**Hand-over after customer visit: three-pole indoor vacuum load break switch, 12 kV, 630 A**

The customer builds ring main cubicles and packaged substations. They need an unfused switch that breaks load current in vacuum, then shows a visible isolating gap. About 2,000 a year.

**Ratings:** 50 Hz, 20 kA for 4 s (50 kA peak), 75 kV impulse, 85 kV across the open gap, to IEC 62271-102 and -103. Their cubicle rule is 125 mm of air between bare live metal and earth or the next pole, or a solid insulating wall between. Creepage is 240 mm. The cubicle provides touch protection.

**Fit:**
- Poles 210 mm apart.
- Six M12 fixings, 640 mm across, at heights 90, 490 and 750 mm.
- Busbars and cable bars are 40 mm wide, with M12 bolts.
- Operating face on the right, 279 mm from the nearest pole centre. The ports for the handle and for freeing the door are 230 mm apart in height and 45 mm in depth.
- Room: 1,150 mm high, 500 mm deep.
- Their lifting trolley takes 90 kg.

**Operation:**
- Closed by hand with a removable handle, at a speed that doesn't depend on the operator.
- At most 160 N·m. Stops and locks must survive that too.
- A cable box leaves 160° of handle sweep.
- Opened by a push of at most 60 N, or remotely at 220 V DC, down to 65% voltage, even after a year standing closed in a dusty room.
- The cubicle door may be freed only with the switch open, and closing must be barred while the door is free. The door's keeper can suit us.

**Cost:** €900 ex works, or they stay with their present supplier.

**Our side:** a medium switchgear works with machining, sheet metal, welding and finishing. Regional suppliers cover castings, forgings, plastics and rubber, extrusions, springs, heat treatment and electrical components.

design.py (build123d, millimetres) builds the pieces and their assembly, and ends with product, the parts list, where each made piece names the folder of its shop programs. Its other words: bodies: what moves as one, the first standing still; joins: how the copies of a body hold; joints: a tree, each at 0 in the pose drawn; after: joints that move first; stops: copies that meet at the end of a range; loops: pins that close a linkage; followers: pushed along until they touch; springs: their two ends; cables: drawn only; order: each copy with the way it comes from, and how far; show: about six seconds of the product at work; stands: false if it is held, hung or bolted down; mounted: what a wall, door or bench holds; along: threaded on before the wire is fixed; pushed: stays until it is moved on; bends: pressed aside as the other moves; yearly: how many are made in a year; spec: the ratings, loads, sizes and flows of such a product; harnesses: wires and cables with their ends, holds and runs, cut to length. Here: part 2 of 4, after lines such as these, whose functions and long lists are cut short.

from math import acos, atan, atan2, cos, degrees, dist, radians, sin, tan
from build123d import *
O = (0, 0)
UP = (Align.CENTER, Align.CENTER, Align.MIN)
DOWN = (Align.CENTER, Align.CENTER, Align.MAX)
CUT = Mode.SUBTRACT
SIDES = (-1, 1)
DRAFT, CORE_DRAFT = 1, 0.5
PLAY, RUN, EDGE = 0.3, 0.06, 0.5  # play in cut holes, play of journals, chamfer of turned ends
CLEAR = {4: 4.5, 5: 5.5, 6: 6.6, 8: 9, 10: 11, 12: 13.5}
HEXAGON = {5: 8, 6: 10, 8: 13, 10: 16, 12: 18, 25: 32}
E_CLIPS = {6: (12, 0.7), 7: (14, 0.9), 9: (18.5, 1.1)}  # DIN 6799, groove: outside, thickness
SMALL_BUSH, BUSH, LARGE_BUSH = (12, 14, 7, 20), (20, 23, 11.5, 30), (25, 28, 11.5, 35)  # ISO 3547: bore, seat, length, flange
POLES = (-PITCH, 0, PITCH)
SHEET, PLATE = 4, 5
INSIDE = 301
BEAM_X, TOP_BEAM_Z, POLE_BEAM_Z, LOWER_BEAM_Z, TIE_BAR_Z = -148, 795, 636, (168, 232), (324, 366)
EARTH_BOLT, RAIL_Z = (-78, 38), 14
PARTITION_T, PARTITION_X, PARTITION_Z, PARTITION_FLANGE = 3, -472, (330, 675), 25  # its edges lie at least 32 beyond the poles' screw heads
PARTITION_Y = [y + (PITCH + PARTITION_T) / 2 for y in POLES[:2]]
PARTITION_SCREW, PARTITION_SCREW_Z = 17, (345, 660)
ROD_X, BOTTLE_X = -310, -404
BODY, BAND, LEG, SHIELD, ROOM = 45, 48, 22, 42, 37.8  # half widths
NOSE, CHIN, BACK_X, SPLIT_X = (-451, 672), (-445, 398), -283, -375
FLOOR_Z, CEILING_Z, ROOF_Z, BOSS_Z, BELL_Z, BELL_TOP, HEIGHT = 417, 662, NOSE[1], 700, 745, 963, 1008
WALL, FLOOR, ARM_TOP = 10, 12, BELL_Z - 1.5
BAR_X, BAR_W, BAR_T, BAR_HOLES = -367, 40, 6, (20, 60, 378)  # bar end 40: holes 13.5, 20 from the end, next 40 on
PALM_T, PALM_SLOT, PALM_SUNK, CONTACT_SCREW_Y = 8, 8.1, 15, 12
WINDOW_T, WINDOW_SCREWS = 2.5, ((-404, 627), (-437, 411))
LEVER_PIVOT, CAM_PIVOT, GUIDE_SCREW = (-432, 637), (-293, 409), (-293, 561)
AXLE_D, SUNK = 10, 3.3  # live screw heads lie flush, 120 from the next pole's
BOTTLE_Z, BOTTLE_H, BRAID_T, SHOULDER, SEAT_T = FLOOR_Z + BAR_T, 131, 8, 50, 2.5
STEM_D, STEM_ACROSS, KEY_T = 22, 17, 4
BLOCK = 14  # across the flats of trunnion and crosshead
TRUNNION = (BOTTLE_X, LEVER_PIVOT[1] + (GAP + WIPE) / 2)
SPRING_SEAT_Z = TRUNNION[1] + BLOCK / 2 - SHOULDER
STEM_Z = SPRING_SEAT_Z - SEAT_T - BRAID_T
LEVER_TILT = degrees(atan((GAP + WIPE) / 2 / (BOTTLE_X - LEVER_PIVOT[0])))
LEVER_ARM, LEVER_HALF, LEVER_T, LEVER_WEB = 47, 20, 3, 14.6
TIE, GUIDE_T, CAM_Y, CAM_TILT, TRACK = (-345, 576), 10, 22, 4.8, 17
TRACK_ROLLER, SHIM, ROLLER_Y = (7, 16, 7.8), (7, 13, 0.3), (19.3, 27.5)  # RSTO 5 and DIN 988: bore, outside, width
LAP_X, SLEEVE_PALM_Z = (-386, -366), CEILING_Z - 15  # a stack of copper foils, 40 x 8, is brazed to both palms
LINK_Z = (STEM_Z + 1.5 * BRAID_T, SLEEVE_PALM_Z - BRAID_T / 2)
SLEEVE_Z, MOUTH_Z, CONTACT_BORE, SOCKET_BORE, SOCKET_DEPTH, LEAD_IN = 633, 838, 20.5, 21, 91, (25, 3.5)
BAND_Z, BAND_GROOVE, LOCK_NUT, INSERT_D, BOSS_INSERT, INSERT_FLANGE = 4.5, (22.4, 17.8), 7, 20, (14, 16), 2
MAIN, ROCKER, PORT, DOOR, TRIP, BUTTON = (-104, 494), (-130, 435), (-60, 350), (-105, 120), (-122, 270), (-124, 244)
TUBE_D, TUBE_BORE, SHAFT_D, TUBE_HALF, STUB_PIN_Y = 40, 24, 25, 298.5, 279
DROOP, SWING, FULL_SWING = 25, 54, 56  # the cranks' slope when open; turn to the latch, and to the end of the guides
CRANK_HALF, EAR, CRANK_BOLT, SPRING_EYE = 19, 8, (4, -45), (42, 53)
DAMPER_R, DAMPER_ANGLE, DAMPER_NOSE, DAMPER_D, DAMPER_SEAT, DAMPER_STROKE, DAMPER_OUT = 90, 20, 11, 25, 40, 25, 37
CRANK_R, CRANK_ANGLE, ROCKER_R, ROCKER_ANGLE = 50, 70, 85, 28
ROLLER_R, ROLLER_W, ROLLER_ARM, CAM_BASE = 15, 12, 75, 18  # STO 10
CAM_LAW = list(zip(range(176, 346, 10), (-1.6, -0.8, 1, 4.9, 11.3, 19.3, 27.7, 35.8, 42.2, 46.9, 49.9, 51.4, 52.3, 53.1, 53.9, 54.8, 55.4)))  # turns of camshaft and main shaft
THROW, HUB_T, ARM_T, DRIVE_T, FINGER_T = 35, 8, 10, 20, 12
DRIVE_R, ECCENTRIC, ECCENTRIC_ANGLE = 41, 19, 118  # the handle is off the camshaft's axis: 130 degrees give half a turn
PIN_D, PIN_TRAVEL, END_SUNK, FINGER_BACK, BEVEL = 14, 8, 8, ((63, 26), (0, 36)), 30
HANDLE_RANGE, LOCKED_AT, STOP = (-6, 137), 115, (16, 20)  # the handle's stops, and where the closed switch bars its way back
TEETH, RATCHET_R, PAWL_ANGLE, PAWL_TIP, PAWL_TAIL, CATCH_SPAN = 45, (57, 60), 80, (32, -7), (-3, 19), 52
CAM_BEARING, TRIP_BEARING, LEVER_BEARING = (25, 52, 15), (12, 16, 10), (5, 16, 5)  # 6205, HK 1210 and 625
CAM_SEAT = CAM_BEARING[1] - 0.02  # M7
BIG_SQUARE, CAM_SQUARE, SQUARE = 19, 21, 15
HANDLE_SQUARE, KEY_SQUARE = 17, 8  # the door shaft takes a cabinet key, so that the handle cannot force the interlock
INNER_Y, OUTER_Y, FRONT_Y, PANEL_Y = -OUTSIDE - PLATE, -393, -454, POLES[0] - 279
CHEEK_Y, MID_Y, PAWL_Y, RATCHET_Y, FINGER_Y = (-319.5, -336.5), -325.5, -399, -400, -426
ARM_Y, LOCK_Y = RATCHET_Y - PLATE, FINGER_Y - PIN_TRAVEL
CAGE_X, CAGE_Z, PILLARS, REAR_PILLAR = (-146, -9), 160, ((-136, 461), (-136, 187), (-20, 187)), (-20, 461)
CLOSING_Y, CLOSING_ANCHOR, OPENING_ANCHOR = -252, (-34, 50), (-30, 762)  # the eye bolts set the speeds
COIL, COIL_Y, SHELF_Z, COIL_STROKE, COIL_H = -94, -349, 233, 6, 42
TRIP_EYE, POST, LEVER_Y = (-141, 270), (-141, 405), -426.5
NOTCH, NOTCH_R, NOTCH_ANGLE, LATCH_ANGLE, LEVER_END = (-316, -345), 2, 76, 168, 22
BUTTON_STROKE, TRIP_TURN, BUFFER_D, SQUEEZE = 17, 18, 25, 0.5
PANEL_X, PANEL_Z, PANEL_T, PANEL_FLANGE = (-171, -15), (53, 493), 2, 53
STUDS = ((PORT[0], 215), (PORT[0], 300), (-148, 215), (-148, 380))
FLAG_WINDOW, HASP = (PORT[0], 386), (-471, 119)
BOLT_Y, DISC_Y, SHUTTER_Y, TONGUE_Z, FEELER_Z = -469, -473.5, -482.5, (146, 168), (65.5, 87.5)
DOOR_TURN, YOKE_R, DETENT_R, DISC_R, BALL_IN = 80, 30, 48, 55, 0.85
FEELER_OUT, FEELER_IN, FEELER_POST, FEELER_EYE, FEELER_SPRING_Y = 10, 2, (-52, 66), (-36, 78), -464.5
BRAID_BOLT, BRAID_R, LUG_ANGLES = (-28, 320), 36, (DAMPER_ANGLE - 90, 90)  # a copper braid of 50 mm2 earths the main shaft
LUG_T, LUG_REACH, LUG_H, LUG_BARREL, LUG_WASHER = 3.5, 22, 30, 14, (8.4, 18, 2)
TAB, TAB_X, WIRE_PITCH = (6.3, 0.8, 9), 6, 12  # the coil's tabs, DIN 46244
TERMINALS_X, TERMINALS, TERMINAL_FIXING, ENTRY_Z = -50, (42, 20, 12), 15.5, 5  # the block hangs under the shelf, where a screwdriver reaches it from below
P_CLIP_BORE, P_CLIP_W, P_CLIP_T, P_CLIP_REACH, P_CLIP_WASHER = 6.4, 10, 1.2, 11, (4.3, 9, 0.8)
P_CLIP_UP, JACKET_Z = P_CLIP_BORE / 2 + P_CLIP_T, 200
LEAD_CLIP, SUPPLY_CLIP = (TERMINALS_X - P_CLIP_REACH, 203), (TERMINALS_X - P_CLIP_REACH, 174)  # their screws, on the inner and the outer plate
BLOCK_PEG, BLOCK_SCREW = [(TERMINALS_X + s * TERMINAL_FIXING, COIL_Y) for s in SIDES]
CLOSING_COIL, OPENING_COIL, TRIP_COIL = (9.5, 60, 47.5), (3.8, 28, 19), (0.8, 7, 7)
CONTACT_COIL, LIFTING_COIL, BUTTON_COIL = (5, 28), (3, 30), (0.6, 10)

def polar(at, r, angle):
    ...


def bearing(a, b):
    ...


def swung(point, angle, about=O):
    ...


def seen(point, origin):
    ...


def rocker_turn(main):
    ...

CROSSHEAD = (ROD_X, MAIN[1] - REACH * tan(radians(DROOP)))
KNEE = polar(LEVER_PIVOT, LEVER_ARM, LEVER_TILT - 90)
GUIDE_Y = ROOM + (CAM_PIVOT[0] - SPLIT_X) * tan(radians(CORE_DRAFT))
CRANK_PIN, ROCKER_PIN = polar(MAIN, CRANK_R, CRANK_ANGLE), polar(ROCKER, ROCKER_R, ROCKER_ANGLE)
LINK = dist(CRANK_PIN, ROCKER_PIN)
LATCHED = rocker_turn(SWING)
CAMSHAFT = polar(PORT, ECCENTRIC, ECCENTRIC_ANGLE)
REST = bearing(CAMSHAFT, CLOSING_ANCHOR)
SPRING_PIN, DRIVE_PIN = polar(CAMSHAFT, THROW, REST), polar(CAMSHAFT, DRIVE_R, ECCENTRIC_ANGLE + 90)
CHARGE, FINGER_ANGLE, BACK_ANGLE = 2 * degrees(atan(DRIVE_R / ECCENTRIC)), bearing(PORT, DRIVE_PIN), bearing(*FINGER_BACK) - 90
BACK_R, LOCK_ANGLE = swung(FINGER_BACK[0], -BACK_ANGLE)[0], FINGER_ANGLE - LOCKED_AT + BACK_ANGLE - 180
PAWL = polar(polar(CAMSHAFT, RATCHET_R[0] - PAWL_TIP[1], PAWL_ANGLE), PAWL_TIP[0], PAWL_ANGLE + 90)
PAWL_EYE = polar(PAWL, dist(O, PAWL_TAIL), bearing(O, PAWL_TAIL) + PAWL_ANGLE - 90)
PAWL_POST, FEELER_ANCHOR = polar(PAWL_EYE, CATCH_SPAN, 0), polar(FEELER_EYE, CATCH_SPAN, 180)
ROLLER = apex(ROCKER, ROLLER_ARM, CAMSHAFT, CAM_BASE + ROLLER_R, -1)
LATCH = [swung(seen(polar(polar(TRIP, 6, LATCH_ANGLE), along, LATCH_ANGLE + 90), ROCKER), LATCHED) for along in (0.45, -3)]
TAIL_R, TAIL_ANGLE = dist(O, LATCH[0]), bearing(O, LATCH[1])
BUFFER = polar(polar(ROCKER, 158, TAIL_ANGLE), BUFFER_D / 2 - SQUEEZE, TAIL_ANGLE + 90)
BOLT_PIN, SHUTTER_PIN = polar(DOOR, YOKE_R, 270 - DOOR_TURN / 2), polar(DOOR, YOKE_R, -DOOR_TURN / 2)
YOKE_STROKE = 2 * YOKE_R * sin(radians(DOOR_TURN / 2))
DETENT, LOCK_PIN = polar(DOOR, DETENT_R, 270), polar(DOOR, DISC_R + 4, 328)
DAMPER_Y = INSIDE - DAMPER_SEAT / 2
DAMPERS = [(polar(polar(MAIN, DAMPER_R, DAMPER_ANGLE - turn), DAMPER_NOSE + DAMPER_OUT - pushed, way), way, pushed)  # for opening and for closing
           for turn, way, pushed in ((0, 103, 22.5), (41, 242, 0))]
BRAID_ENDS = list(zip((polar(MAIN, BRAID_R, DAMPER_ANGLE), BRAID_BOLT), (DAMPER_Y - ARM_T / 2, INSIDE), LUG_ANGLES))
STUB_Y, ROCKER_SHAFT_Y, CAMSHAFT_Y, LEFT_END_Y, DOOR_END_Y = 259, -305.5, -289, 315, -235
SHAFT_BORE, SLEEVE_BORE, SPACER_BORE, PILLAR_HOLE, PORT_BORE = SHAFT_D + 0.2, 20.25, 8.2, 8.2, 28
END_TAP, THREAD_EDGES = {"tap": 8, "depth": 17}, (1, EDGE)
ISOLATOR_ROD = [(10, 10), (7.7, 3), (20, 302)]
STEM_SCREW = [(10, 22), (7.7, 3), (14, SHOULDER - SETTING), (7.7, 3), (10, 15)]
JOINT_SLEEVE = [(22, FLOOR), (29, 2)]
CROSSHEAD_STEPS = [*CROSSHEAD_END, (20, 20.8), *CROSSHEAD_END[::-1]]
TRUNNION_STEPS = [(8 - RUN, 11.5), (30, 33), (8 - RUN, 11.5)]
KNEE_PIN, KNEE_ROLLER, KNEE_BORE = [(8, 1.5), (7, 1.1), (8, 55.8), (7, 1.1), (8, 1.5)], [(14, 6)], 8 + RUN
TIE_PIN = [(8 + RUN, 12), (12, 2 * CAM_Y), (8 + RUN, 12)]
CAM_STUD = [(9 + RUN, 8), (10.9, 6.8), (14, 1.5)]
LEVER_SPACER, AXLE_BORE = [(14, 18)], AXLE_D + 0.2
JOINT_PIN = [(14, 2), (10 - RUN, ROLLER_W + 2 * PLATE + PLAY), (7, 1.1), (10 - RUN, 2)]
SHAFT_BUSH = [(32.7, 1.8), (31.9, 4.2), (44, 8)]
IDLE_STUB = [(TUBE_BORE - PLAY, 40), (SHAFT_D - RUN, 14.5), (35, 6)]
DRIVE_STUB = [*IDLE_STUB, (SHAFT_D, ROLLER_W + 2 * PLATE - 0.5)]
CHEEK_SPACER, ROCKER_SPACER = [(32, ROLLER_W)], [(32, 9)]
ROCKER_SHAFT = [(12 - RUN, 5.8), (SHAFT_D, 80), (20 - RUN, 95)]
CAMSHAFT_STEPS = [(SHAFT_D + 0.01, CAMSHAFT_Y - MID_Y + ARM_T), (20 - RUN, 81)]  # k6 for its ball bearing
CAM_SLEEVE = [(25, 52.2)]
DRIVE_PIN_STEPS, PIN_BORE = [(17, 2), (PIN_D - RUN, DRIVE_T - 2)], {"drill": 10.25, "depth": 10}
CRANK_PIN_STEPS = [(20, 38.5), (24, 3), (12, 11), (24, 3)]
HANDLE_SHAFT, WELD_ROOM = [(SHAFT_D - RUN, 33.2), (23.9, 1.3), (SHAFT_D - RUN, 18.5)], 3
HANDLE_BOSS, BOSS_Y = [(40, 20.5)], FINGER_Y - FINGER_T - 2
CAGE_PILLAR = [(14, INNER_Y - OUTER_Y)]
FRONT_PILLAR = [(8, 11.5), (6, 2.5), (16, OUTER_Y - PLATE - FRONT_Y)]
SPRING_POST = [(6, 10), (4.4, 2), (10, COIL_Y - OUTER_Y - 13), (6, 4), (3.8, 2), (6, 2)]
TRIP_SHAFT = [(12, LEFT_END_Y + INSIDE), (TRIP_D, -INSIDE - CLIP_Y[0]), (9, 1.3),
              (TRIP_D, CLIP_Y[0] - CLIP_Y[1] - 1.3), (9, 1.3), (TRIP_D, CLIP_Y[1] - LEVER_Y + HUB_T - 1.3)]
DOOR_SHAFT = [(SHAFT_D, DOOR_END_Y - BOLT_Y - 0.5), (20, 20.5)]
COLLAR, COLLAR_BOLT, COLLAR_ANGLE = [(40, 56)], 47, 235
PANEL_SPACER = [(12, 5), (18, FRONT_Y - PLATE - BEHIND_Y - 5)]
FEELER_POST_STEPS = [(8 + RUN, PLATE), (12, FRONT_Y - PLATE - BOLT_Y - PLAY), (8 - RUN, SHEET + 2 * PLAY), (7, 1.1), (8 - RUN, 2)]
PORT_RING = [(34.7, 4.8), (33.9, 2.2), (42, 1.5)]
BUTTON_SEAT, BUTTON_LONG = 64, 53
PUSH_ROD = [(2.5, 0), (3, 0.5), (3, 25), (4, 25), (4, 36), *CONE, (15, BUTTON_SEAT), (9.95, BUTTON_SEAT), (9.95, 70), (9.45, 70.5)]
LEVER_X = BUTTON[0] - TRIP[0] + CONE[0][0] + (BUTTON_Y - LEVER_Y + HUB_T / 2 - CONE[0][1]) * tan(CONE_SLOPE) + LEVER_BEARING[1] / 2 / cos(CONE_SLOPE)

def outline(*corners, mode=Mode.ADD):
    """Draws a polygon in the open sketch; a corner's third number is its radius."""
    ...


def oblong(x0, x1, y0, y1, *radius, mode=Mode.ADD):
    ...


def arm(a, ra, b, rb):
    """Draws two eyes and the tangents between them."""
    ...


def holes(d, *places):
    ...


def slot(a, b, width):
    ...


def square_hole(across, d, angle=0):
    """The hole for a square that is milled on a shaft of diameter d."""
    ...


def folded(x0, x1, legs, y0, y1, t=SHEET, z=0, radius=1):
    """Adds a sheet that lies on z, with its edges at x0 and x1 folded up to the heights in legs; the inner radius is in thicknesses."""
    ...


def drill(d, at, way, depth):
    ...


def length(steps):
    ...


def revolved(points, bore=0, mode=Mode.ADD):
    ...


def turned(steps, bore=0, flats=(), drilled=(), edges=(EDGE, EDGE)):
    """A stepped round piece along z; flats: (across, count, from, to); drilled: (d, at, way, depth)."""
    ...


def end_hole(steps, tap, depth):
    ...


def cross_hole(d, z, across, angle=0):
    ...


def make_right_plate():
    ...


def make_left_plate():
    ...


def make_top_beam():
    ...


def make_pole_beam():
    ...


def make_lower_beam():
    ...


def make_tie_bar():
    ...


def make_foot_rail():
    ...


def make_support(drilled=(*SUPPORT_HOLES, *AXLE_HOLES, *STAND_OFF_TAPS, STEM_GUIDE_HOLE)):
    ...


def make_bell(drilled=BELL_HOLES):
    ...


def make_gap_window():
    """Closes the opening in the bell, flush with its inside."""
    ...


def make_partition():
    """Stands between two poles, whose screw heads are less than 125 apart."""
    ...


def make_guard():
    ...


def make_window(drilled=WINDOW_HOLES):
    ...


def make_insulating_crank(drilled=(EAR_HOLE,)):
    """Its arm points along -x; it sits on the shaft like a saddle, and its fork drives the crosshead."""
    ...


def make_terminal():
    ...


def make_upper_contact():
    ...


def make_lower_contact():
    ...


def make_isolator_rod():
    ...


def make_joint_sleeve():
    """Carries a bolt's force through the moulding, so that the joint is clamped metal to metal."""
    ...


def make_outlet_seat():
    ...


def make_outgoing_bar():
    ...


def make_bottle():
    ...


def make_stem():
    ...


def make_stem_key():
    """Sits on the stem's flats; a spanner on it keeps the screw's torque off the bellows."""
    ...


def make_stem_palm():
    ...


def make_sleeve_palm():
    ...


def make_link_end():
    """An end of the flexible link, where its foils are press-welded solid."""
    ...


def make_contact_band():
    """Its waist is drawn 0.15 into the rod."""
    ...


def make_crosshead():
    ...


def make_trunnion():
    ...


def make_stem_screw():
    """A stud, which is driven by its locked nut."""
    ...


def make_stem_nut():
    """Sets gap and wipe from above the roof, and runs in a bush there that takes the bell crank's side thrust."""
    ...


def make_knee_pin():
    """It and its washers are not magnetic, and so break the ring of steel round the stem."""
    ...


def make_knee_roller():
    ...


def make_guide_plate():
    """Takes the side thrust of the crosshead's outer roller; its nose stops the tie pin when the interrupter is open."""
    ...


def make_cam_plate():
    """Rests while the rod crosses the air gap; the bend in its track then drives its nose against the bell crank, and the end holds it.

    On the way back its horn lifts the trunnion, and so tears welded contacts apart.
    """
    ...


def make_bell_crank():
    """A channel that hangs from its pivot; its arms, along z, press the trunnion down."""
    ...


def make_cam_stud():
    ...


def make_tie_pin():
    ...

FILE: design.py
def make_lever_spacer():
    return turned(LEVER_SPACER, AXLE_BORE)


# ---- Main shaft

TUBE_TAPS = [(8, (0, TUBE_D / 2, y), (0, -1, 0), 9) for y in POLES]
TUBE_HOLES = [cross_hole(8, s * STUB_PIN_Y, TUBE_D, DROOP + 90) for s in SIDES]
STUB_HOLE = cross_hole(8, STUB_PIN_Y - STUB_Y, SHAFT_D, DROOP + 90 - CRANK_ANGLE)
STUB_FLATS = [(BIG_SQUARE, 4, length(IDLE_STUB), length(DRIVE_STUB))]


def make_main_shaft():
    with BuildPart() as tube:
        Cylinder(TUBE_D / 2, 2 * TUBE_HALF)
        Hole(TUBE_BORE / 2)
        for hole in TUBE_TAPS + TUBE_HOLES:
            drill(*hole)
    return tube.part


def make_crank_lug():
    with BuildPart() as lug:
        with BuildSketch():
            arm(O, 27, CRANK_BOLT, 12)
            holes(TUBE_D + 0.2, O)
            holes(CLEAR[8], CRANK_BOLT)
        extrude(amount=PLATE)
    return lug.part


def make_spring_arm():
    with BuildPart() as lug:
        with BuildSketch():
            arm(O, 15, SPRING_EYE, 8)
            holes(TUBE_D, O)
            holes(7.5, SPRING_EYE)
        extrude(amount=PLATE)
    return lug.part


def make_damper_arm():
    with BuildPart() as lug:
        with BuildSketch():
            arm(O, 19, (DAMPER_R, 0), 7)
            with Locations((DAMPER_R, 0)):
                Circle(DAMPER_NOSE)
            holes(TUBE_D, O)
            holes(8, (BRAID_R, 0))
            oblong(-TUBE_D, 9, -TUBE_D, TUBE_D, mode=CUT)
        extrude(amount=ARM_T)
    return lug.part


DAMPER_HOLE = (DAMPER_D, (0, 0, 0), (0, 0, 1), DAMPER_SEAT)  # M25 x 1.5


def make_damper_seat():
    with BuildPart() as seat:
        Box(*[DAMPER_SEAT] * 3, align=UP)
        drill(*DAMPER_HOLE)
    return seat.part


def make_idle_stub():
    return turned(IDLE_STUB, drilled=[STUB_HOLE])


def make_drive_stub():
    return turned(DRIVE_STUB, flats=STUB_FLATS, drilled=[STUB_HOLE, end_hole(DRIVE_STUB, **END_TAP)])


def make_shaft_bush():
    return turned(SHAFT_BUSH, SHAFT_BORE)


def make_shaft_crank():
    with BuildPart() as cheek:
        with BuildSketch():
            arm(O, 22, (CRANK_R, 0), 11)
            square_hole(BIG_SQUARE, SHAFT_D)
            holes(10, (CRANK_R, 0))
        extrude(amount=PLATE)
    return cheek.part


def make_cheek_spacer():
    return turned(CHEEK_SPACER, SHAFT_BORE)


def make_rocker_spacer():
    return turned(ROCKER_SPACER, SHAFT_BORE)


def make_drive_link():
    with BuildPart() as link:
        with BuildSketch():
            arm(O, 11, (LINK, 0), 11)
            holes(10, O, (LINK, 0))
        extrude(amount=ARM_T)
    return link.part


def make_joint_pin():
    return turned(JOINT_PIN)


# ---- Spring drive


def make_rocker(stock=0):
    """One of two cheeks. The cam pushes its roller; the tip of its tail latches behind the trip shaft."""
    pin, roller, a = seen(ROCKER_PIN, ROCKER), seen(ROLLER, ROCKER), TAIL_ANGLE
    with BuildPart() as cheek:
        with BuildSketch():
            arm(O, 18, pin, 12)
            arm(O, 18, roller, 14)
            outline(O, polar(O, 65, ROCKER_ANGLE), polar(O, 65, bearing(O, roller)))
            outline(polar(roller, 13, a - 90), polar(O, TAIL_R, a - 3), *[polar(at, -stock, LATCH_ANGLE + LATCHED) for at in LATCH],
                    polar(O, 145, a), polar(roller, 13, a + 90))
            square_hole(BIG_SQUARE, SHAFT_D)
            holes(10, pin, roller)
        extrude(amount=PLATE)
    return cheek.part


ROCKER_FLATS = [(BIG_SQUARE, 4, 0, ROCKER_SHAFT_Y - CHEEK_Y[1] + PLATE), (SQUARE, 4, ROCKER_SHAFT_Y - SHUTTER_Y, length(ROCKER_SHAFT))]
CAMSHAFT_FLATS = [(CAM_SQUARE, 4, CAMSHAFT_Y - MID_Y, CAMSHAFT_Y - MID_Y + 20), (SQUARE, 4, CAMSHAFT_Y - RATCHET_Y, length(CAMSHAFT_STEPS))]
HANDLE_FLATS = [(HANDLE_SQUARE, 4, 0, FINGER_T - WELD_ROOM), (HANDLE_SQUARE, 4, length(HANDLE_SHAFT) - 16, length(HANDLE_SHAFT))]
PILLAR_FLATS = [(13, 2, 28, 46)]
ROCKER_HOLE, LOCK_HOLE = cross_hole(5, ROCKER_SHAFT_Y - LOCK_Y + ARM_T / 2, 20, LOCK_ANGLE + LATCHED + 90), cross_hole(5, ARM_T / 2, 32, 90)
CAM_HOLES = (polar(O, 28, 85), polar(O, 38, 135))  # they hold it on the mill
PIN_HOLE = (PIN_D, (DRIVE_R, 0, DRIVE_T), (0, 0, -1), DRIVE_T)
ARM_BORES = [(25, (0, 0, DRIVE_T), (0, 0, -1), END_SUNK), (DRIVE_PIN_STEPS[0][0] + 0.25, (DRIVE_R, 0, 0), (0, 0, 1), DRIVE_PIN_STEPS[0][1] + PIN_TRAVEL)]


def make_rocker_shaft():
    return turned(ROCKER_SHAFT, flats=ROCKER_FLATS, drilled=[ROCKER_HOLE])


def make_camshaft():
    return turned(CAMSHAFT_STEPS, flats=CAMSHAFT_FLATS, drilled=[end_hole(CAMSHAFT_STEPS, **END_TAP)])


def cam_flank(more=0, stock=0):
    """The arcs on which the roller runs, or those so much further out; milling stock runs out at the tip."""
    track = Spline(*[swung(seen(swung(ROLLER, -rocker_turn(main), ROCKER), CAMSHAFT), turn) for turn, main in CAM_LAW])
    points = [track @ (k / 32) + (track % (k / 32)).rotate(Axis.Z, 90) * (ROLLER_R - more - stock * min(1, (32 - k) / 2)) for k in range(33)]
    return [ThreePointArc(*points[k : k + 3]) for k in range(0, 32, 2)]


def make_closing_cam(stock=0):
    """Idle while the spring is charged, it lifts in the second half turn, never faster than the spring can push, and then runs clear of the roller."""
    flank = cam_flank(stock=stock)
    start, tip = flank[0] @ 0, flank[-1] @ 1
    with BuildPart() as cam:
        with BuildSketch():
            with BuildLine():
                add(flank)
                drop = RadiusArc(tip, polar(O, CAM_BASE - 1.5, 145), 50)
                ThreePointArc(drop @ 1, polar(O, CAM_BASE - 1.5, 250), start)
            fillet(make_face().vertices().sort_by_distance(tip)[0], 1)
            square_hole(CAM_SQUARE, SHAFT_D, REST)
            holes(6, *CAM_HOLES)
        extrude(amount=ARM_T)
    return cam.part


def make_cam_sleeve():
    return turned(CAM_SLEEVE, SLEEVE_BORE)


def make_spring_crank():
    with BuildPart() as crank:
        with BuildSketch():
            arm(O, 23, (THROW, 0), 18)
            holes(SHAFT_D + 0.1, O)
            holes(CRANK_PIN_STEPS[0][0] + 0.1, (THROW, 0))
        extrude(amount=ARM_T)
    return crank.part


def make_crank_pin():
    return turned(CRANK_PIN_STEPS)


def make_ratchet_wheel():
    """Holds the spring if the handle is let go, and catches the camshaft where it runs out after closing."""
    with BuildPart() as wheel:
        with BuildSketch():
            outline(*[corner for a in range(PAWL_ANGLE, PAWL_ANGLE + 360, 360 // TEETH) for corner in (polar(O, RATCHET_R[1], a), (*polar(O, RATCHET_R[0], a), 0.5))])
            square_hole(SQUARE, 20, REST)
        extrude(amount=PLATE)
    return wheel.part


def make_pawl():
    x, z = PAWL_TIP
    with BuildPart() as pawl:
        with BuildSketch():
            outline((-11, -9.5, 9), (6, -9.5, 9), (x - 18, z + 4.5), (x - 8, z + 4.5), (x, z - 0.2, 0.6), (x, 8, 6), (7, 10, 3), (4, 27, 6), (-11, 27, 6))
            holes(10, O)
            holes(6, PAWL_TAIL)
        extrude(amount=HUB_T)
    return pawl.part


def make_drive_arm(bored=(PIN_HOLE, *ARM_BORES)):
    with BuildPart() as crank:
        with BuildSketch():
            arm(O, 19, (DRIVE_R, 0), 15)
            square_hole(SQUARE, 20, REST - ECCENTRIC_ANGLE)
        extrude(amount=DRIVE_T)
        for hole in bored:
            drill(*hole)
    return crank.part


def make_drive_pin():
    return turned(DRIVE_PIN_STEPS, drilled=[(PIN_BORE["drill"], (0, 0, 0), (0, 0, 1), PIN_BORE["depth"])])


def make_charging_finger(bevelled=True):
    """Pushes the drive pin from one side only, so that the camshaft can run ahead; on the way back its bevel presses the pin in and passes over it."""
    with BuildPart() as finger:
        with BuildSketch():
            Circle(DRIVE_R - ECCENTRIC - PIN_D / 2 - 0.5)
            outline((-13, 5), (0, PIN_D / 2), (FINGER_BACK[0][0], PIN_D / 2), *FINGER_BACK)
            square_hole(HANDLE_SQUARE, SHAFT_D)
        extrude(amount=FINGER_T)
        if bevelled:
            with BuildSketch(Plane.XZ.rotated((0, 0, BACK_ANGLE))):
                outline((BACK_R - PIN_TRAVEL / tan(radians(BEVEL)), 0), (BACK_R + 1, 0), polar((BACK_R, PIN_TRAVEL), 1, BEVEL))
            extrude(amount=80, both=True, mode=CUT)
    return finger.part


def make_handle_stop():
    with BuildPart() as stop:
        Box(STOP[0], *STOP, align=UP)
    return stop.part


def make_lock_arm():
    """While the switch is closed it stands end on behind the finger, which then cannot go back for a second charge."""
    reach = swung(seen(PORT, ROCKER), -LOCK_ANGLE)[0] - BACK_R
    with BuildPart() as lock:
        with BuildSketch():
            Circle(16)
            oblong(0, reach + 1, -8, 8)
            Circle(reach, mode=Mode.INTERSECT)
            holes(20, O)
        extrude(amount=ARM_T)
        drill(*LOCK_HOLE)
    return lock.part


def make_handle_shaft():
    return turned(HANDLE_SHAFT, flats=HANDLE_FLATS)


def make_handle_boss():
    return turned(HANDLE_BOSS, LARGE_BUSH[1])


def make_inner_plate():
    with BuildPart() as plate:
        with BuildSketch():
            oblong(*CAGE_X, CAGE_Z, 471, 3)
            holes(PILLAR_HOLE, *PILLARS, BUFFER)
            holes(SMALL_BUSH[1], ROCKER)
            holes(TRIP_BEARING[1], TRIP)
            holes(CAM_SEAT, CAMSHAFT)
            holes(4, LEAD_CLIP)
        extrude(amount=PLATE)
    return plate.part


def make_outer_plate():
    with BuildPart() as plate:
        with BuildSketch():
            oblong(CAGE_X[0] - 2, CAGE_X[1], CAGE_Z, 491, 3)
            holes(PILLAR_HOLE, *PILLARS, BUFFER, REAR_PILLAR)
            holes(8, PAWL)
            holes(6, PAWL_POST)
            holes(BUSH[1], ROCKER, CAMSHAFT)
            holes(SMALL_BUSH[1], TRIP)
            holes(6 + PLAY, BUTTON)
            holes(CLEAR[6], POST)
            holes(4, SUPPLY_CLIP)
        extrude(amount=PLATE)
    return plate.part


def make_front_plate():
    with BuildPart() as plate:
        with BuildSketch():
            outline((-162, 57, 3), (-42, 57, 3), (CAGE_X[1], 170, 3), (CAGE_X[1], 475, 3), (-162, 475, 3))
            holes(CLEAR[8], *PILLARS, REAR_PILLAR)
            holes(CLEAR[6], *STUDS)
            holes(22, ROCKER)
            holes(25.5, DOOR, BUTTON)
            holes(HANDLE_BOSS[0][0] + 0.1, PORT)
            holes(10, DETENT)
            holes(8, FEELER_POST)
            holes(6, FEELER_ANCHOR)
        extrude(amount=PLATE)
    return plate.part


def make_cage_pillar():
    return turned(CAGE_PILLAR, drilled=[end_hole(CAGE_PILLAR, **END_TAP), (END_TAP["tap"], (0, 0, 0), (0, 0, 1), END_TAP["depth"])])


def make_front_pillar():
    return turned(FRONT_PILLAR, flats=PILLAR_FLATS, drilled=[end_hole(FRONT_PILLAR, **END_TAP)], edges=THREAD_EDGES)


def make_buffer():
    return ring(CAGE_PILLAR[0][0], BUFFER_D, length(CAGE_PILLAR) - PLAY)


# ---- Trip

TRIP_FLATS = [(1, 1, LEFT_END_Y - NOTCH[0], LEFT_END_Y - NOTCH[1])]  # the half-shaft
TRIP_HOLES = [cross_hole(3, LEFT_END_Y - COIL_Y, 12, 90 - NOTCH_ANGLE), cross_hole(3, LEFT_END_Y - LEVER_Y + HUB_T / 2, 12, 180 - NOTCH_ANGLE)]
COIL_LEVER_HOLE, BUTTON_LEVER_HOLE = cross_hole(3, HUB_T / 2, 20, 90), cross_hole(3, HUB_T / 2, 20, 180)
LEVER_TAP = (5, (LEVER_X, -LEVER_END, HUB_T / 2), (0, 1, 0), 18)


def make_trip_shaft():
    across, _, z0, z1 = TRIP_FLATS[0]
    with BuildPart() as shaft:
        add(turned(TRIP_SHAFT, drilled=TRIP_HOLES))
        with BuildSketch(Plane.XZ):
            oblong(across / 2, 12, z0, z1, NOTCH_R)
        extrude(amount=12, both=True, mode=CUT)
    return shaft.part


def make_coil_lever():
    with BuildPart() as lever:
        with BuildSketch():
            arm(O, 10, seen(TRIP_EYE, TRIP), 7)
            arm(O, 6, swung((-13, SHELF_Z + SHEET + 3 - TRIP[1]), -TRIP_TURN), 3)  # a heel that stops on the shelf
            oblong(0, COIL - TRIP[0] + 7, -5, 5, 2)
            holes(12, O)
            holes(6, seen(TRIP_EYE, TRIP))
        extrude(amount=HUB_T)
        drill(*COIL_LEVER_HOLE)
    return lever.part


def make_button_lever(drilled=(BUTTON_LEVER_HOLE, LEVER_TAP)):
    with BuildPart() as lever:
        with BuildSketch():
            Circle(10)
            outline(O, (LEVER_X + 4.5, -8, 3), (LEVER_X + 4.5, -LEVER_END), (LEVER_X - 4.5, -LEVER_END), (LEVER_X - 4.5, -13, 3), (0, -8))
            holes(12, O)
        extrude(amount=HUB_T)
        for hole in drilled:
            drill(*hole)
    return lever.part


def make_push_rod():
    """Its cone wedges the lever's roller aside."""
    with BuildPart() as rod:
        revolved(PUSH_ROD)
    return rod.part


def make_button():
    with BuildPart() as button:
        revolved([(12.5, 0), (12, BUTTON_LONG, 2)])
        revolved([(10, 0), (10, 3), (9.5, BUTTON_LONG - 2.5, 1)], mode=CUT)
    return button.part


def make_spring_post():
    return turned(SPRING_POST, edges=THREAD_EDGES)


def make_coil_shelf():
    rear = TERMINALS_X + TERMINALS[0] / 2 + 2  # it runs on behind the coil to carry the terminal block
    with BuildPart() as shelf:
        with BuildSketch():
            outline((-142, INNER_Y), (-142, OUTER_Y + 3, 3), (rear, OUTER_Y + 3, 3), (rear, INNER_Y))
            holes(12.5, (COIL, COIL_Y))
            holes(CLEAR[4], BLOCK_PEG)
            holes(4, BLOCK_SCREW)
        extrude(amount=SHEET)
    return shelf.part


def make_trip_coil():
    with BuildPart() as coil:
        revolved([(18, -COIL_H), (19, 1 - COIL_H), (19, 0), (6, 0), (6, 12)])
        drill(4.1, (0, 0, 12), (0, 0, -1), 30)
        with Locations((TAB_X, 0, -COIL_H)), GridLocations(0, WIRE_PITCH, 1, 2):
            Box(*TAB, align=DOWN)
    return coil.part


def make_terminal_block():
    """Each of its two ways has a clamp at either end, one for the coil's lead and one for the cubicle's."""
    _, wide, high = TERMINALS
    with BuildPart() as block:
        Box(*TERMINALS, align=UP)
        with Locations((-TERMINAL_FIXING, 0)):  # a peg locates it and keeps it from turning on its screw
            Cone(1.6, (CLEAR[4] - PLAY) / 2, 3.5, align=DOWN)
        drill(CLEAR[4], (TERMINAL_FIXING, 0, 0), (0, 0, 1), high)
        for s in SIDES:
            drill(4, (s * WIRE_PITCH / 2, -wide / 2, ENTRY_Z), (0, 1, 0), wide)
        with Locations((0, 0, high)), GridLocations(WIRE_PITCH, wide / 2, 2, 2):
            Hole(2.5, 3)
    return block.part


def make_cable_clip():
    with BuildPart() as clip:
        with BuildSketch(Plane.XZ):
            with Locations((P_CLIP_REACH, P_CLIP_UP)):
                Circle(P_CLIP_UP)
            oblong(-P_CLIP_W / 2, P_CLIP_REACH, 0, 2 * P_CLIP_T)
            holes(P_CLIP_BORE, (P_CLIP_REACH, P_CLIP_UP))
        extrude(amount=P_CLIP_W / 2, both=True)
        Hole(CLEAR[4] / 2)
    return clip.part


def make_coil_plunger():
    return Cylinder(2, TRIP[1] - 5 - SHELF_Z + 18, align=UP)


# ---- Panel and door interlock


def make_panel():
    """It lies on its face, with x reversed."""
    with BuildPart() as panel:
        folded(-PANEL_X[1], -PANEL_X[0], (0, PANEL_FLANGE), *PANEL_Z, PANEL_T)
        for d, (x, z) in ((34, PORT), (34, DOOR), (26, BUTTON), (17, FLAG_WINDOW), (17, (PORT[0], DOOR[1]))):
            drill(d, (-x, z, 0), (0, 0, 1), PANEL_T)
        with BuildSketch(Plane.YZ.offset(-PANEL_X[0])):
            for z0, z1 in (TONGUE_Z, FEELER_Z):
                oblong(z0 - PLAY, z1 + PLAY, BOLT_Y - SHEET - PLAY - PANEL_Y, BOLT_Y + PLAY - PANEL_Y)
            oblong(HASP[1] - 10.5, HASP[1] + 10.5, 33, 41)
            with Locations((HASP[1], HASP[0] - PANEL_Y)):
                Circle(CLEAR[5] / 2)
        extrude(amount=-PANEL_T, mode=CUT)
    return panel.part


HASP_HOLE = (5, (0, 0, 0), (0, 0, 1), 3)


def make_padlock_lug():
    """The fixed eye to which the cubicle's door is padlocked."""
    with BuildPart() as lug:
        folded(-9, 22, (0, 21), -10, 10, 3)
        drill(*HASP_HOLE)
        drill(6, (19, 0, 15), (1, 0, 0), 3)
    return lug.part


def make_panel_spacer():
    return turned(PANEL_SPACER, SPACER_BORE)


def make_port_ring():
    return turned(PORT_RING, PORT_BORE)


DOOR_FLATS = [(across, 4, DOOR_END_Y - y, length(DOOR_SHAFT)) for across, y in ((SQUARE, DISC_Y), (KEY_SQUARE, DISC_Y - HUB_T))]
COLLAR_HOLE = (8, (20, 0, COLLAR_BOLT), (-1, 0, 0), 9)


def make_door_shaft():
    return turned(DOOR_SHAFT, flats=DOOR_FLATS)


def make_collar():
    return turned(COLLAR, SHAFT_BORE, drilled=[COLLAR_HOLE])


DISC_PINS = [seen(BOLT_PIN, DOOR), seen(SHUTTER_PIN, DOOR)]
DISC_DETENTS = [polar(O, DETENT_R, a) for a in (270, 270 - DOOR_TURN)]


def make_door_disc():
    with BuildPart() as disc:
        with BuildSketch():
            Circle(DISC_R)
            outline((-60, 2), (0, 20, 15), (20, 12, 10), (60, -26), (60, -60), (-60, -60), mode=Mode.INTERSECT)
            slot(*[swung(seen(polar(LOCK_PIN, out, 180), DOOR), -DOOR_TURN) for out in (0, FEELER_OUT + PLAY)], 8 + 2 * PLAY)
            square_hole(SQUARE, 20)
            holes(7.97, *DISC_PINS)
            holes(4.2, *DISC_DETENTS)
        extrude(amount=HUB_T)
    return disc.part


def make_door_bolt():
    with BuildPart() as bolt:
        with BuildSketch():
            outline((-220, TONGUE_Z[0], 3), (-161, TONGUE_Z[0]), (-161, 101, 4), (-136, 101), (-136, 80, 4), (-113, 80, 4), (-113, 101), (-88, 101, 4),
                    (-88, 140, 4), (-130, TONGUE_Z[1], 4), (-220, TONGUE_Z[1], 3))
            slot(DOOR, (DOOR[0] - YOKE_STROKE, DOOR[1]), 20 + PLAY)
            slot(BOLT_PIN, (BOLT_PIN[0], DOOR[1] - YOKE_R), 8 + PLAY)
        extrude(amount=SHEET)
    return bolt.part


def make_door_feeler():
    """The shut door holds its nose in. When the door opens it springs out, and its pin locks the disc with the handle's port covered."""
    nose, shoulder, (z0, z1) = PANEL_X[0] - 3, PANEL_X[0] + PANEL_T + FEELER_OUT, FEELER_Z
    with BuildPart() as feeler:
        with BuildSketch():
            outline((nose, z0, 2), (shoulder, z0), (shoulder, 55), (-28, 55, 4), (-28, 84, 4), (-48, 96, 4), (-62, 96, 4), (-62, z0, 4), (-146, z0, 4), (-146, z1, 4), (nose, z1, 2))
            slot(polar(FEELER_POST, FEELER_IN, 180), polar(FEELER_POST, FEELER_OUT, 0), 8 + PLAY)
            holes(7.97, LOCK_PIN)
            holes(6, FEELER_EYE)
        extrude(amount=SHEET)
    return feeler.part


def make_feeler_post():
    return turned(FEELER_POST_STEPS)


def make_shutter():
    """Rises over the handle's port as the door is freed; while the switch is closed the flag stands over its prong."""
    x, z = PORT[0], SHUTTER_PIN[1]
    with BuildPart() as shutter:
        with BuildSketch():
            outline((-87, z - 11), (x + 15, z - 11, 3), (x + 15, 305), (-31, 320), (-31, 362), (-42, 362), (-42, 331), (x - 19, 331, 3), (x - 19, z + 20), (-87, z + 11))
            slot((-95, z), (DOOR[0] + YOKE_R, z), 8 + PLAY)
            for stud in STUDS[:2]:
                slot((x, stud[1] - PLAY / 2), (x, stud[1] - YOKE_STROKE + PLAY / 2), 12 + PLAY)
        extrude(amount=SHEET)
    return shutter.part


def make_flag():
    with BuildPart() as flag:
        with BuildSketch():
            arm(O, 16, seen(FLAG_WINDOW, ROCKER), 11)
            outline(*[seen(p, ROCKER) for p in ((-66, 378), (-46, 366), (-37, 366), (-52, 392))])
            square_hole(SQUARE, 20, -LATCHED)
        extrude(amount=SHEET)
    return flag.part


# ---- Springs and standard parts


def ring(bore, outside, height):
    with BuildPart() as piece:
        Cylinder(outside / 2, height, align=UP)
        Hole(bore / 2)
    return piece.part


def coil_spring(coil, fitted):
    return ring(coil[1] - 2 * coil[0], coil[1], fitted)


def hooked_spring(coil, fitted):
    wire, outside, hook = coil
    with BuildPart() as spring:
        with Locations((0, 0, hook - wire)):
            add(coil_spring(coil, fitted - 2 * (hook - wire)))
        with Locations((0, 0, hook / 2), (0, 0, fitted - hook / 2)):
            Torus((hook - wire) / 2, wire / 2, rotation=(90, 0, 0))
        with Locations((0, 0, hook - wire / 2), (0, 0, fitted - hook + wire / 2)):
            Box(outside - wire, wire * 0.9, wire * 0.9)
    return spring.part


def hexagon(across, height, mode=Mode.ADD, z=0):
    with BuildSketch(Plane.XY.offset(z)) as flats:
        RegularPolygon(across / 2, 6, major_radius=False)
    extrude(flats.sketch, height, mode=mode)


def make_bolt(d, long, across, head, flange=0):
    with BuildPart() as bolt:
        Cylinder(d / 2, long, align=DOWN)
        hexagon(across, head)
        if flange:
            revolved([(flange / 2, 0), (flange / 2, 0.15 * d), (across / 2 - 1, 0.35 * d)])
    return bolt.part


def make_nut(d, height, flange=0):
    with BuildPart() as nut:
        hexagon(HEXAGON[d], height)
        if flange:
            Cylinder(flange / 2, 0.15 * d, align=UP)
        Hole(d / 2)
    return nut.part


def make_screw(d, long, head_d, head, socket, dome=0.3, shoulder=()):
    with BuildPart() as screw:
        seat = shoulder[-1][1] if shoulder else 0
        revolved([(d / 2, -long), (d / 2, 0), *shoulder, (head_d / 2, seat), (head_d / 2, seat + head, dome)])
        hexagon(socket, -0.55 * head, CUT, seat + head)
    return screw.part


def make_set_screw():
    with BuildPart() as screw:
        Cylinder(5, 16, align=DOWN)
        hexagon(5, -6, CUT)
    return screw.part


def make_grooved_pin(long):
    """DIN 1469; the neck for the spring is at z = 0."""
    return Pos(0, 0, 4 - long) * turned([(6, long - 5), (3.8, 2), (6, 3)])


def make_braid_lug():
    """Angled, so that the braid leaves along the main shaft; its barrel is drawn full, as crimped."""
    with BuildPart() as lug:
        with BuildSketch():
            arm(O, 10, (LUG_REACH, 0), 8)
            holes(8.4, O)
        extrude(amount=LUG_T)
        with Locations((LUG_REACH, 0)):
            Cylinder(LUG_BARREL / 2, LUG_H, align=UP)
    return lug.part


def make_lock_nut():
    with BuildPart() as nut:
        revolved([(22.5, 0), (22.5, 5), (19, LOCK_NUT)], 30)
        with PolarLocations(22.5, 4, 45):
            Box(4, 5, 2 * LOCK_NUT, mode=CUT)
    return nut.part


def make_clip(groove, outside, t):
    with BuildPart() as clip:
        add(ring(groove, outside, t))
        with Locations((outside / 2, 0)):
            Box(outside, 0.85 * groove, 2 * t, mode=CUT)
    return clip.part


def make_circlip():
    with BuildPart() as clip:
        with BuildSketch() as flat:
            with Locations((0, 0.6)):
                Circle(14.35)
            oblong(-6.1, 6.1, -17, -7)
            Circle(16.35, mode=Mode.INTERSECT)
            holes(HANDLE_SHAFT[1][0], O)
            oblong(-2.1, 2.1, -17, 0, mode=CUT)
            fillet(flat.vertices(), 0.45)
            holes(2, (-4.1, -13.75), (4.1, -13.75))
        extrude(amount=1.2)
    return clip.part


def make_insert(d, long, flange):
    with BuildPart() as insert:
        revolved([(d / 2, -long), (d / 2, 0), (flange / 2, 0), (flange / 2, INSERT_FLANGE)], 10)
    return insert.part


def make_bush(bore, outside, long, flange):
    wall = (outside - bore) / 2
    with BuildPart() as bush:
        revolved([(outside / 2, wall - long), (outside / 2, 0), (flange / 2, 0), (flange / 2, wall)], bore + 0.04)
    return bush.part


def make_needle_cup():
    with BuildPart() as cup:
        Cylinder(TRIP_BEARING[1] / 2, TRIP_BEARING[2])
        fillet(cup.edges().filter_by(GeomType.CIRCLE), 0.4)
        Cylinder(7.5, 9, mode=CUT)
        Cylinder(6.3, TRIP_BEARING[2], mode=CUT)
    return cup.part

def make_needles():
    with BuildPart() as needles:
        Cylinder(7.125, 8.8)
        Cylinder(6.45, 9, mode=CUT)
        with PolarLocations(6.75, 22):
            Cylinder(0.74, 7.8)
    return needles.part


def make_eye_bolt():
    with BuildPart() as bolt:
        Torus(10.5, 3.5, rotation=(0, 90, 0))
        with Locations((0, 0, -8)):
            Cylinder(5, 42, align=DOWN)
    return bolt.part


def make_weld_stud():
    with BuildPart() as stud:
        revolved([(3.75, 0), (3.75, 1), (3, 1), (3, 40)])
    return stud.part


def make_plunger_body():
    with BuildPart() as body:
        Cylinder(5, 23, align=DOWN)
        Cylinder(3.05, 12, align=DOWN, mode=CUT)
        hexagon(5, 4, CUT, -23)
    return body.part


def make_plunger_ball():
    with BuildPart() as ball, Locations((0, 0, -1)):
        Sphere(3)
    return ball.part


def make_damper():
    with BuildPart() as body:
        revolved([(11, -110), (11, -100), (DAMPER_D / 2, -100), (DAMPER_D / 2, -3), (11, -3), (11, 0)])
        with Locations((0, 14.25, -102.5), (0, -14.25, -102.5)):
            Box(20, 10, 20, align=DOWN, mode=CUT)
        drill(8.2, (0, 0, 0), (0, 0, -1), 41.1)
    return body.part


def make_damper_rod():
    with BuildPart() as rod:
        revolved([(4, -16), (4, 28), (9.5, 28), (9.5, 35), (7.5, DAMPER_OUT)])
    return rod.part


def on(at, y, angle=0, way=-1):
    """The place of a piece whose z runs along the shafts: toward the panel, or with way 1 away from it."""
    return Pos(at[0], y, at[1]) * Rot(0, -angle, 0) * Rot(-90 * way, 0, 0)


def facing(way, x, y=0, z=0):
    """The place of a piece whose z runs along x."""
    return Pos(x, y, z) * Rot(0, 90 * way, 0)


def between(a, b, y, roll=0):
    return Pos(a[0], y, a[1]) * Rot(0, 90 - bearing(a, b), 0) * Rot(0, 0, roll)


def hooks(a, a_reach, b, b_reach):
    """The ends of a tension spring whose hooks reach so far beyond its anchors."""
    return polar(a, -a_reach, bearing(a, b)), polar(b, b_reach, bearing(a, b))


ARM_EYE = (MAIN[0] + SPRING_EYE[0], MAIN[1] + SPRING_EYE[1])
CLOSING_ENDS = hooks(SPRING_PIN, CLOSING_COIL[0] + CRANK_PIN_STEPS[2][0] / 2, CLOSING_ANCHOR, CLOSING_COIL[0] - 6.85)
OPENING_ENDS = hooks(ARM_EYE, OPENING_COIL[0] - 3.1, OPENING_ANCHOR, OPENING_COIL[0] - 6.9)
TRIP_ENDS = hooks(TRIP_EYE, TRIP_COIL[0] + 1.95, POST, TRIP_COIL[0] + 1.95)
CATCHES = [(hooks(eye, TRIP_COIL[0] + 1.95, post, TRIP_COIL[0] + 1.95), y) for eye, post, y in ((PAWL_EYE, PAWL_POST, PAWL_Y - 12), (FEELER_EYE, FEELER_ANCHOR, FEELER_SPRING_Y))]
BOTTLE_TOP, BUTTON_SPRING, PIN_SPRING = BOTTLE_Z + BOTTLE_H, 28, PIN_TRAVEL + PIN_BORE["depth"]


def make_closing_spring():
    return hooked_spring(CLOSING_COIL, dist(*CLOSING_ENDS))


def make_opening_spring():
    return hooked_spring(OPENING_COIL, dist(*OPENING_ENDS))


def make_trip_spring():
    return hooked_spring(TRIP_COIL, dist(*TRIP_ENDS))


def make_catch_spring():
    return hooked_spring(TRIP_COIL, dist(*CATCHES[0][0]))


def make_pin_spring():
    return coil_spring(BUTTON_COIL, PIN_SPRING)


def make_contact_spring():
    return coil_spring(CONTACT_COIL, SHOULDER - BLOCK)


def make_lifting_spring():
    return coil_spring(LIFTING_COIL, STEM_Z - KEY_T - BOTTLE_TOP)


def make_button_spring():
    return coil_spring(BUTTON_COIL, BUTTON_SPRING)


if __name__ == "__main__":
    support, bell, guard, window, insulating_crank = make_support(), make_bell(), make_guard(), make_window(), make_insulating_crank()
    terminal, upper_contact, lower_contact, isolator_rod = make_terminal(), make_upper_contact(), make_lower_contact(), make_isolator_rod()
    outlet_seat, outgoing_bar, bottle, stem, contact_band = make_outlet_seat(), make_outgoing_bar(), make_bottle(), make_stem(), make_contact_band()
    guide_plate, cam_plate, bell_crank = make_guide_plate(), make_cam_plate(), make_bell_crank()
    frame_nut, window_screw = make_nut(10, 8.4), make_screw(2.9, 9.5, 5.5, 2.4, 2, 1)
    pole_bolt, insert = make_bolt(10, 20, 15, 9.2, 22.3), make_insert(INSERT_D, WALL, 26)
    long_screw, short_screw = (make_screw(6, long, 10, 2.1, 4, 1.8, [(6.8, 0), (6.8, 1.2)]) for long in (20, 12))
    bar_bolt, joint_sleeve, sleeve = make_bolt(12, 45, 16, 11.5, 26.6), make_joint_sleeve(), length(JOINT_SLEEVE)
    bar_joints = ((BAR_X + BAR_T, BAR_HOLES[2]), (BAR_X, BAR_HOLES[1]))
    braid_ends = [on(*end) for end in BRAID_ENDS]
    cable_clips = (on(LEAD_CLIP, INNER_Y), on(SUPPLY_CLIP, OUTER_Y, way=1))
    lever_end = Pos(TRIP[0] + LEVER_X, LEVER_Y - HUB_T / 2, TRIP[1] - LEVER_END) * Rot(180, 0, 0)
    both = [(y, s) for y in POLES for s in SIDES]
    dampers = [(between(at, polar(at, -1, way), DAMPER_Y), pushed) for at, way, pushed in DAMPERS]
    flip, lean = Rot(180, 0, 0), tan(radians(0.6))
    assembly = Compound(children=[
        on(O, -INSIDE) * make_right_plate(),  # Right plate
        on(O, INSIDE, 180, 1) * make_left_plate(),  # Left plate
        Pos(0, 0, TOP_BEAM_Z) * make_top_beam(),  # Top beam
        Pos(0, 0, POLE_BEAM_Z) * make_pole_beam(),  # Pole beam
        facing(1, BEAM_X) * make_tie_bar(),  # Tie bar
        facing(1, BEAM_X) * make_lower_beam(),  # Lower beam
        Pos(0, 0, RAIL_Z) * make_foot_rail(),  # Foot rail
        *[Pos(0, y, 0) * support for y in POLES],  # Support
        *[Pos(ROD_X, y, 0) * bell for y in POLES],  # Bell
        *[Pos(ROD_X, y, 0) * guard for y in POLES],  # Guard
        *[Pos(0, y, 0) * window for y in POLES],  # Window
        *[Pos(ROD_X, y, 0) * make_gap_window() for y in POLES],  # Gap window
        *[on(O, y) * make_partition() for y in PARTITION_Y],  # Partition
        *[facing(-1, BEAM_X - PARTITION_T, y - PARTITION_SCREW, z) * make_screw(5, 8, 9.5, 2.75, 3, 2.2) for y in PARTITION_Y for z in PARTITION_SCREW_Z],  # Partition screw
        *[on((ROD_X, HEIGHT), y + PALM_T / 2) * terminal for y in POLES],  # Terminal
        *[Pos(ROD_X, y, MOUTH_Z) * upper_contact for y in POLES],  # Upper contact
        *[Pos(ROD_X, y, SLEEVE_Z) * lower_contact for y in POLES],  # Lower contact
        *[Pos(ROD_X, y, z + BAND_Z + BAND_GROOVE[1] / 2) * contact_band for y in POLES for z in (SLEEVE_Z, MOUTH_Z)],  # Contact band
        *[Pos(ROD_X, y, z) * make_lock_nut() for y in POLES for z in (CEILING_Z - LOCK_NUT, BOSS_Z)],  # Lock nut
        *[Pos(ROD_X, y, CROSSHEAD[1] + BLOCK / 2 - length(ISOLATOR_ROD[:2])) * isolator_rod for y in POLES],  # Isolator rod
        *[Pos(BOTTLE_X, y, STEM_Z) * make_stem_palm() for y in POLES],  # Stem palm
        *[Pos(ROD_X, y, SLEEVE_PALM_Z) * Rot(0, 0, 180) * make_sleeve_palm() for y in POLES],  # Sleeve palm
        *[Pos(sum(LAP_X) / 2, y, z) * make_link_end() for y in POLES for z in LINK_Z],  # Link end
        *[Pos(BOTTLE_X, y, BOTTLE_Z) * bottle for y in POLES],  # Interrupter
        *[Pos(BOTTLE_X, y, BOTTLE_TOP - 30) * Rot(0, 0, 90) * stem for y in POLES],  # Interrupter stem
        *[Pos(0, y, BOTTLE_Z) * flip * outlet_seat for y in POLES],  # Outlet seat
        *[facing(1, BAR_X - BAR_T, y) * outgoing_bar for y in POLES],  # Outgoing bar
        *[Pos(BOTTLE_X, y, BOTTLE_TOP) * make_lifting_spring() for y in POLES],  # Lifting spring
        *[Pos(BOTTLE_X, y, STEM_Z - KEY_T) * Rot(0, 0, 90) * make_stem_key() for y in POLES],  # Stem key
        *[Pos(BOTTLE_X, y, STEM_Z + BRAID_T) * ring(10.5, 30, SEAT_T) for y in POLES],  # Seat washer
        *[Pos(BOTTLE_X, y, SPRING_SEAT_Z) * make_contact_spring() for y in POLES],  # Contact spring
        *[Pos(BOTTLE_X, y, SPRING_SEAT_Z - length(STEM_SCREW[:2])) * make_stem_screw() for y in POLES],  # Stem screw
        *[Pos(BOTTLE_X, y, SPRING_SEAT_Z + SHOULDER) * Rot(0, 0, 90) * make_stem_nut() for y in POLES],  # Stem nut
        *[Pos(BOTTLE_X, y, SPRING_SEAT_Z + length(STEM_SCREW[2:]) + 16) * make_set_screw() for y in POLES],  # Stem lock
        *[Pos(BOTTLE_X, y, ROOF_Z) * make_bush(*BUSH) for y in POLES],  # Stem bush
        *[on(TRUNNION, y + length(TRUNNION_STEPS) / 2, 90) * make_trunnion() for y in POLES],  # Trunnion
        *[Pos(LEVER_PIVOT[0], y, LEVER_PIVOT[1]) * Rot(0, -LEVER_TILT, 0) * Plane.YZ.location * bell_crank for y in POLES],  # Bell crank
        *[on(LEVER_PIVOT, y + BODY) * turned([(AXLE_D, 2 * BODY)]) for y in POLES],  # Lever axle
        *[on(LEVER_PIVOT, y + s * (LEVER_HALF + 0.8), way=s) * make_lever_spacer() for y, s in both],  # Lever spacer
        *[on(KNEE, y + length(KNEE_PIN) / 2) * make_knee_pin() for y in POLES],  # Knee pin
        *[on(KNEE, y + s * LEVER_HALF, way=s) * ring(8.4, 16, 1.6) for y, s in both],  # Knee washer
        *[on(KNEE, y + s * (LEVER_HALF + 1.7), way=s) * make_knee_roller() for y, s in both],  # Knee roller
        *[on(KNEE, y + s * (KNEE_PIN[2][1] / 2 + 0.1), 270, s) * make_clip(7, *E_CLIPS[7]) for y, s in both],  # Knee clip
        *[on(TIE, y + length(TIE_PIN) / 2) * make_tie_pin() for y in POLES],  # Tie pin
        *[on(O, y + side) * cam_plate for y in POLES for side in (-CAM_Y, CAM_Y + PLATE)],  # Cam plate
        *[Pos(CAM_PIVOT[0], y + s * (GUIDE_Y - GUIDE_T / 2), 0) * Rot(0, 0, s * CORE_DRAFT) * on((-CAM_PIVOT[0], 0), GUIDE_T / 2) * guide_plate for y, s in both],  # Guide plate
        *[on(CAM_PIVOT, y + s * (GUIDE_Y - GUIDE_T + CAM_STUD[0][1]), way=-s) * make_cam_stud() for y, s in both],  # Cam stud
        *[on(CAM_PIVOT, y + s * (BODY - SUNK), way=s) * long_screw for y, s in both],  # Stud screw
        *[on(GUIDE_SCREW, y + s * (BODY - SUNK), way=s) * short_screw for y, s in both],  # Guide screw
        *[on(CROSSHEAD, y + length(CROSSHEAD_STEPS) / 2, 90) * make_crosshead() for y in POLES],  # Crosshead
        *[on(CROSSHEAD, y + s * side, way=s) * ring(*TRACK_ROLLER) for y, s in both for side in ROLLER_Y],  # Track roller
        *[on(CROSSHEAD, y + s * (side + TRACK_ROLLER[2]), way=s) * ring(*SHIM) for y, s in both for side in ROLLER_Y],  # Roller shim
        *[on(CROSSHEAD, y + s * (ROLLER_Y[1] + TRACK_ROLLER[2] + SHIM[2] + 0.05), 270, s) * make_clip(6, *E_CLIPS[6]) for y, s in both],  # Roller clip
        *[on(at, y + s * (BODY + WINDOW_T + (at[0] - NOSE[0] + 3) * lean), way=s) * window_screw for y, s in both for at in WINDOW_SCREWS],  # Window screw
        *[Pos(ROD_X, y + s * CONTACT_SCREW_Y, BELL_TOP) * long_screw for y, s in both],  # Contact screw
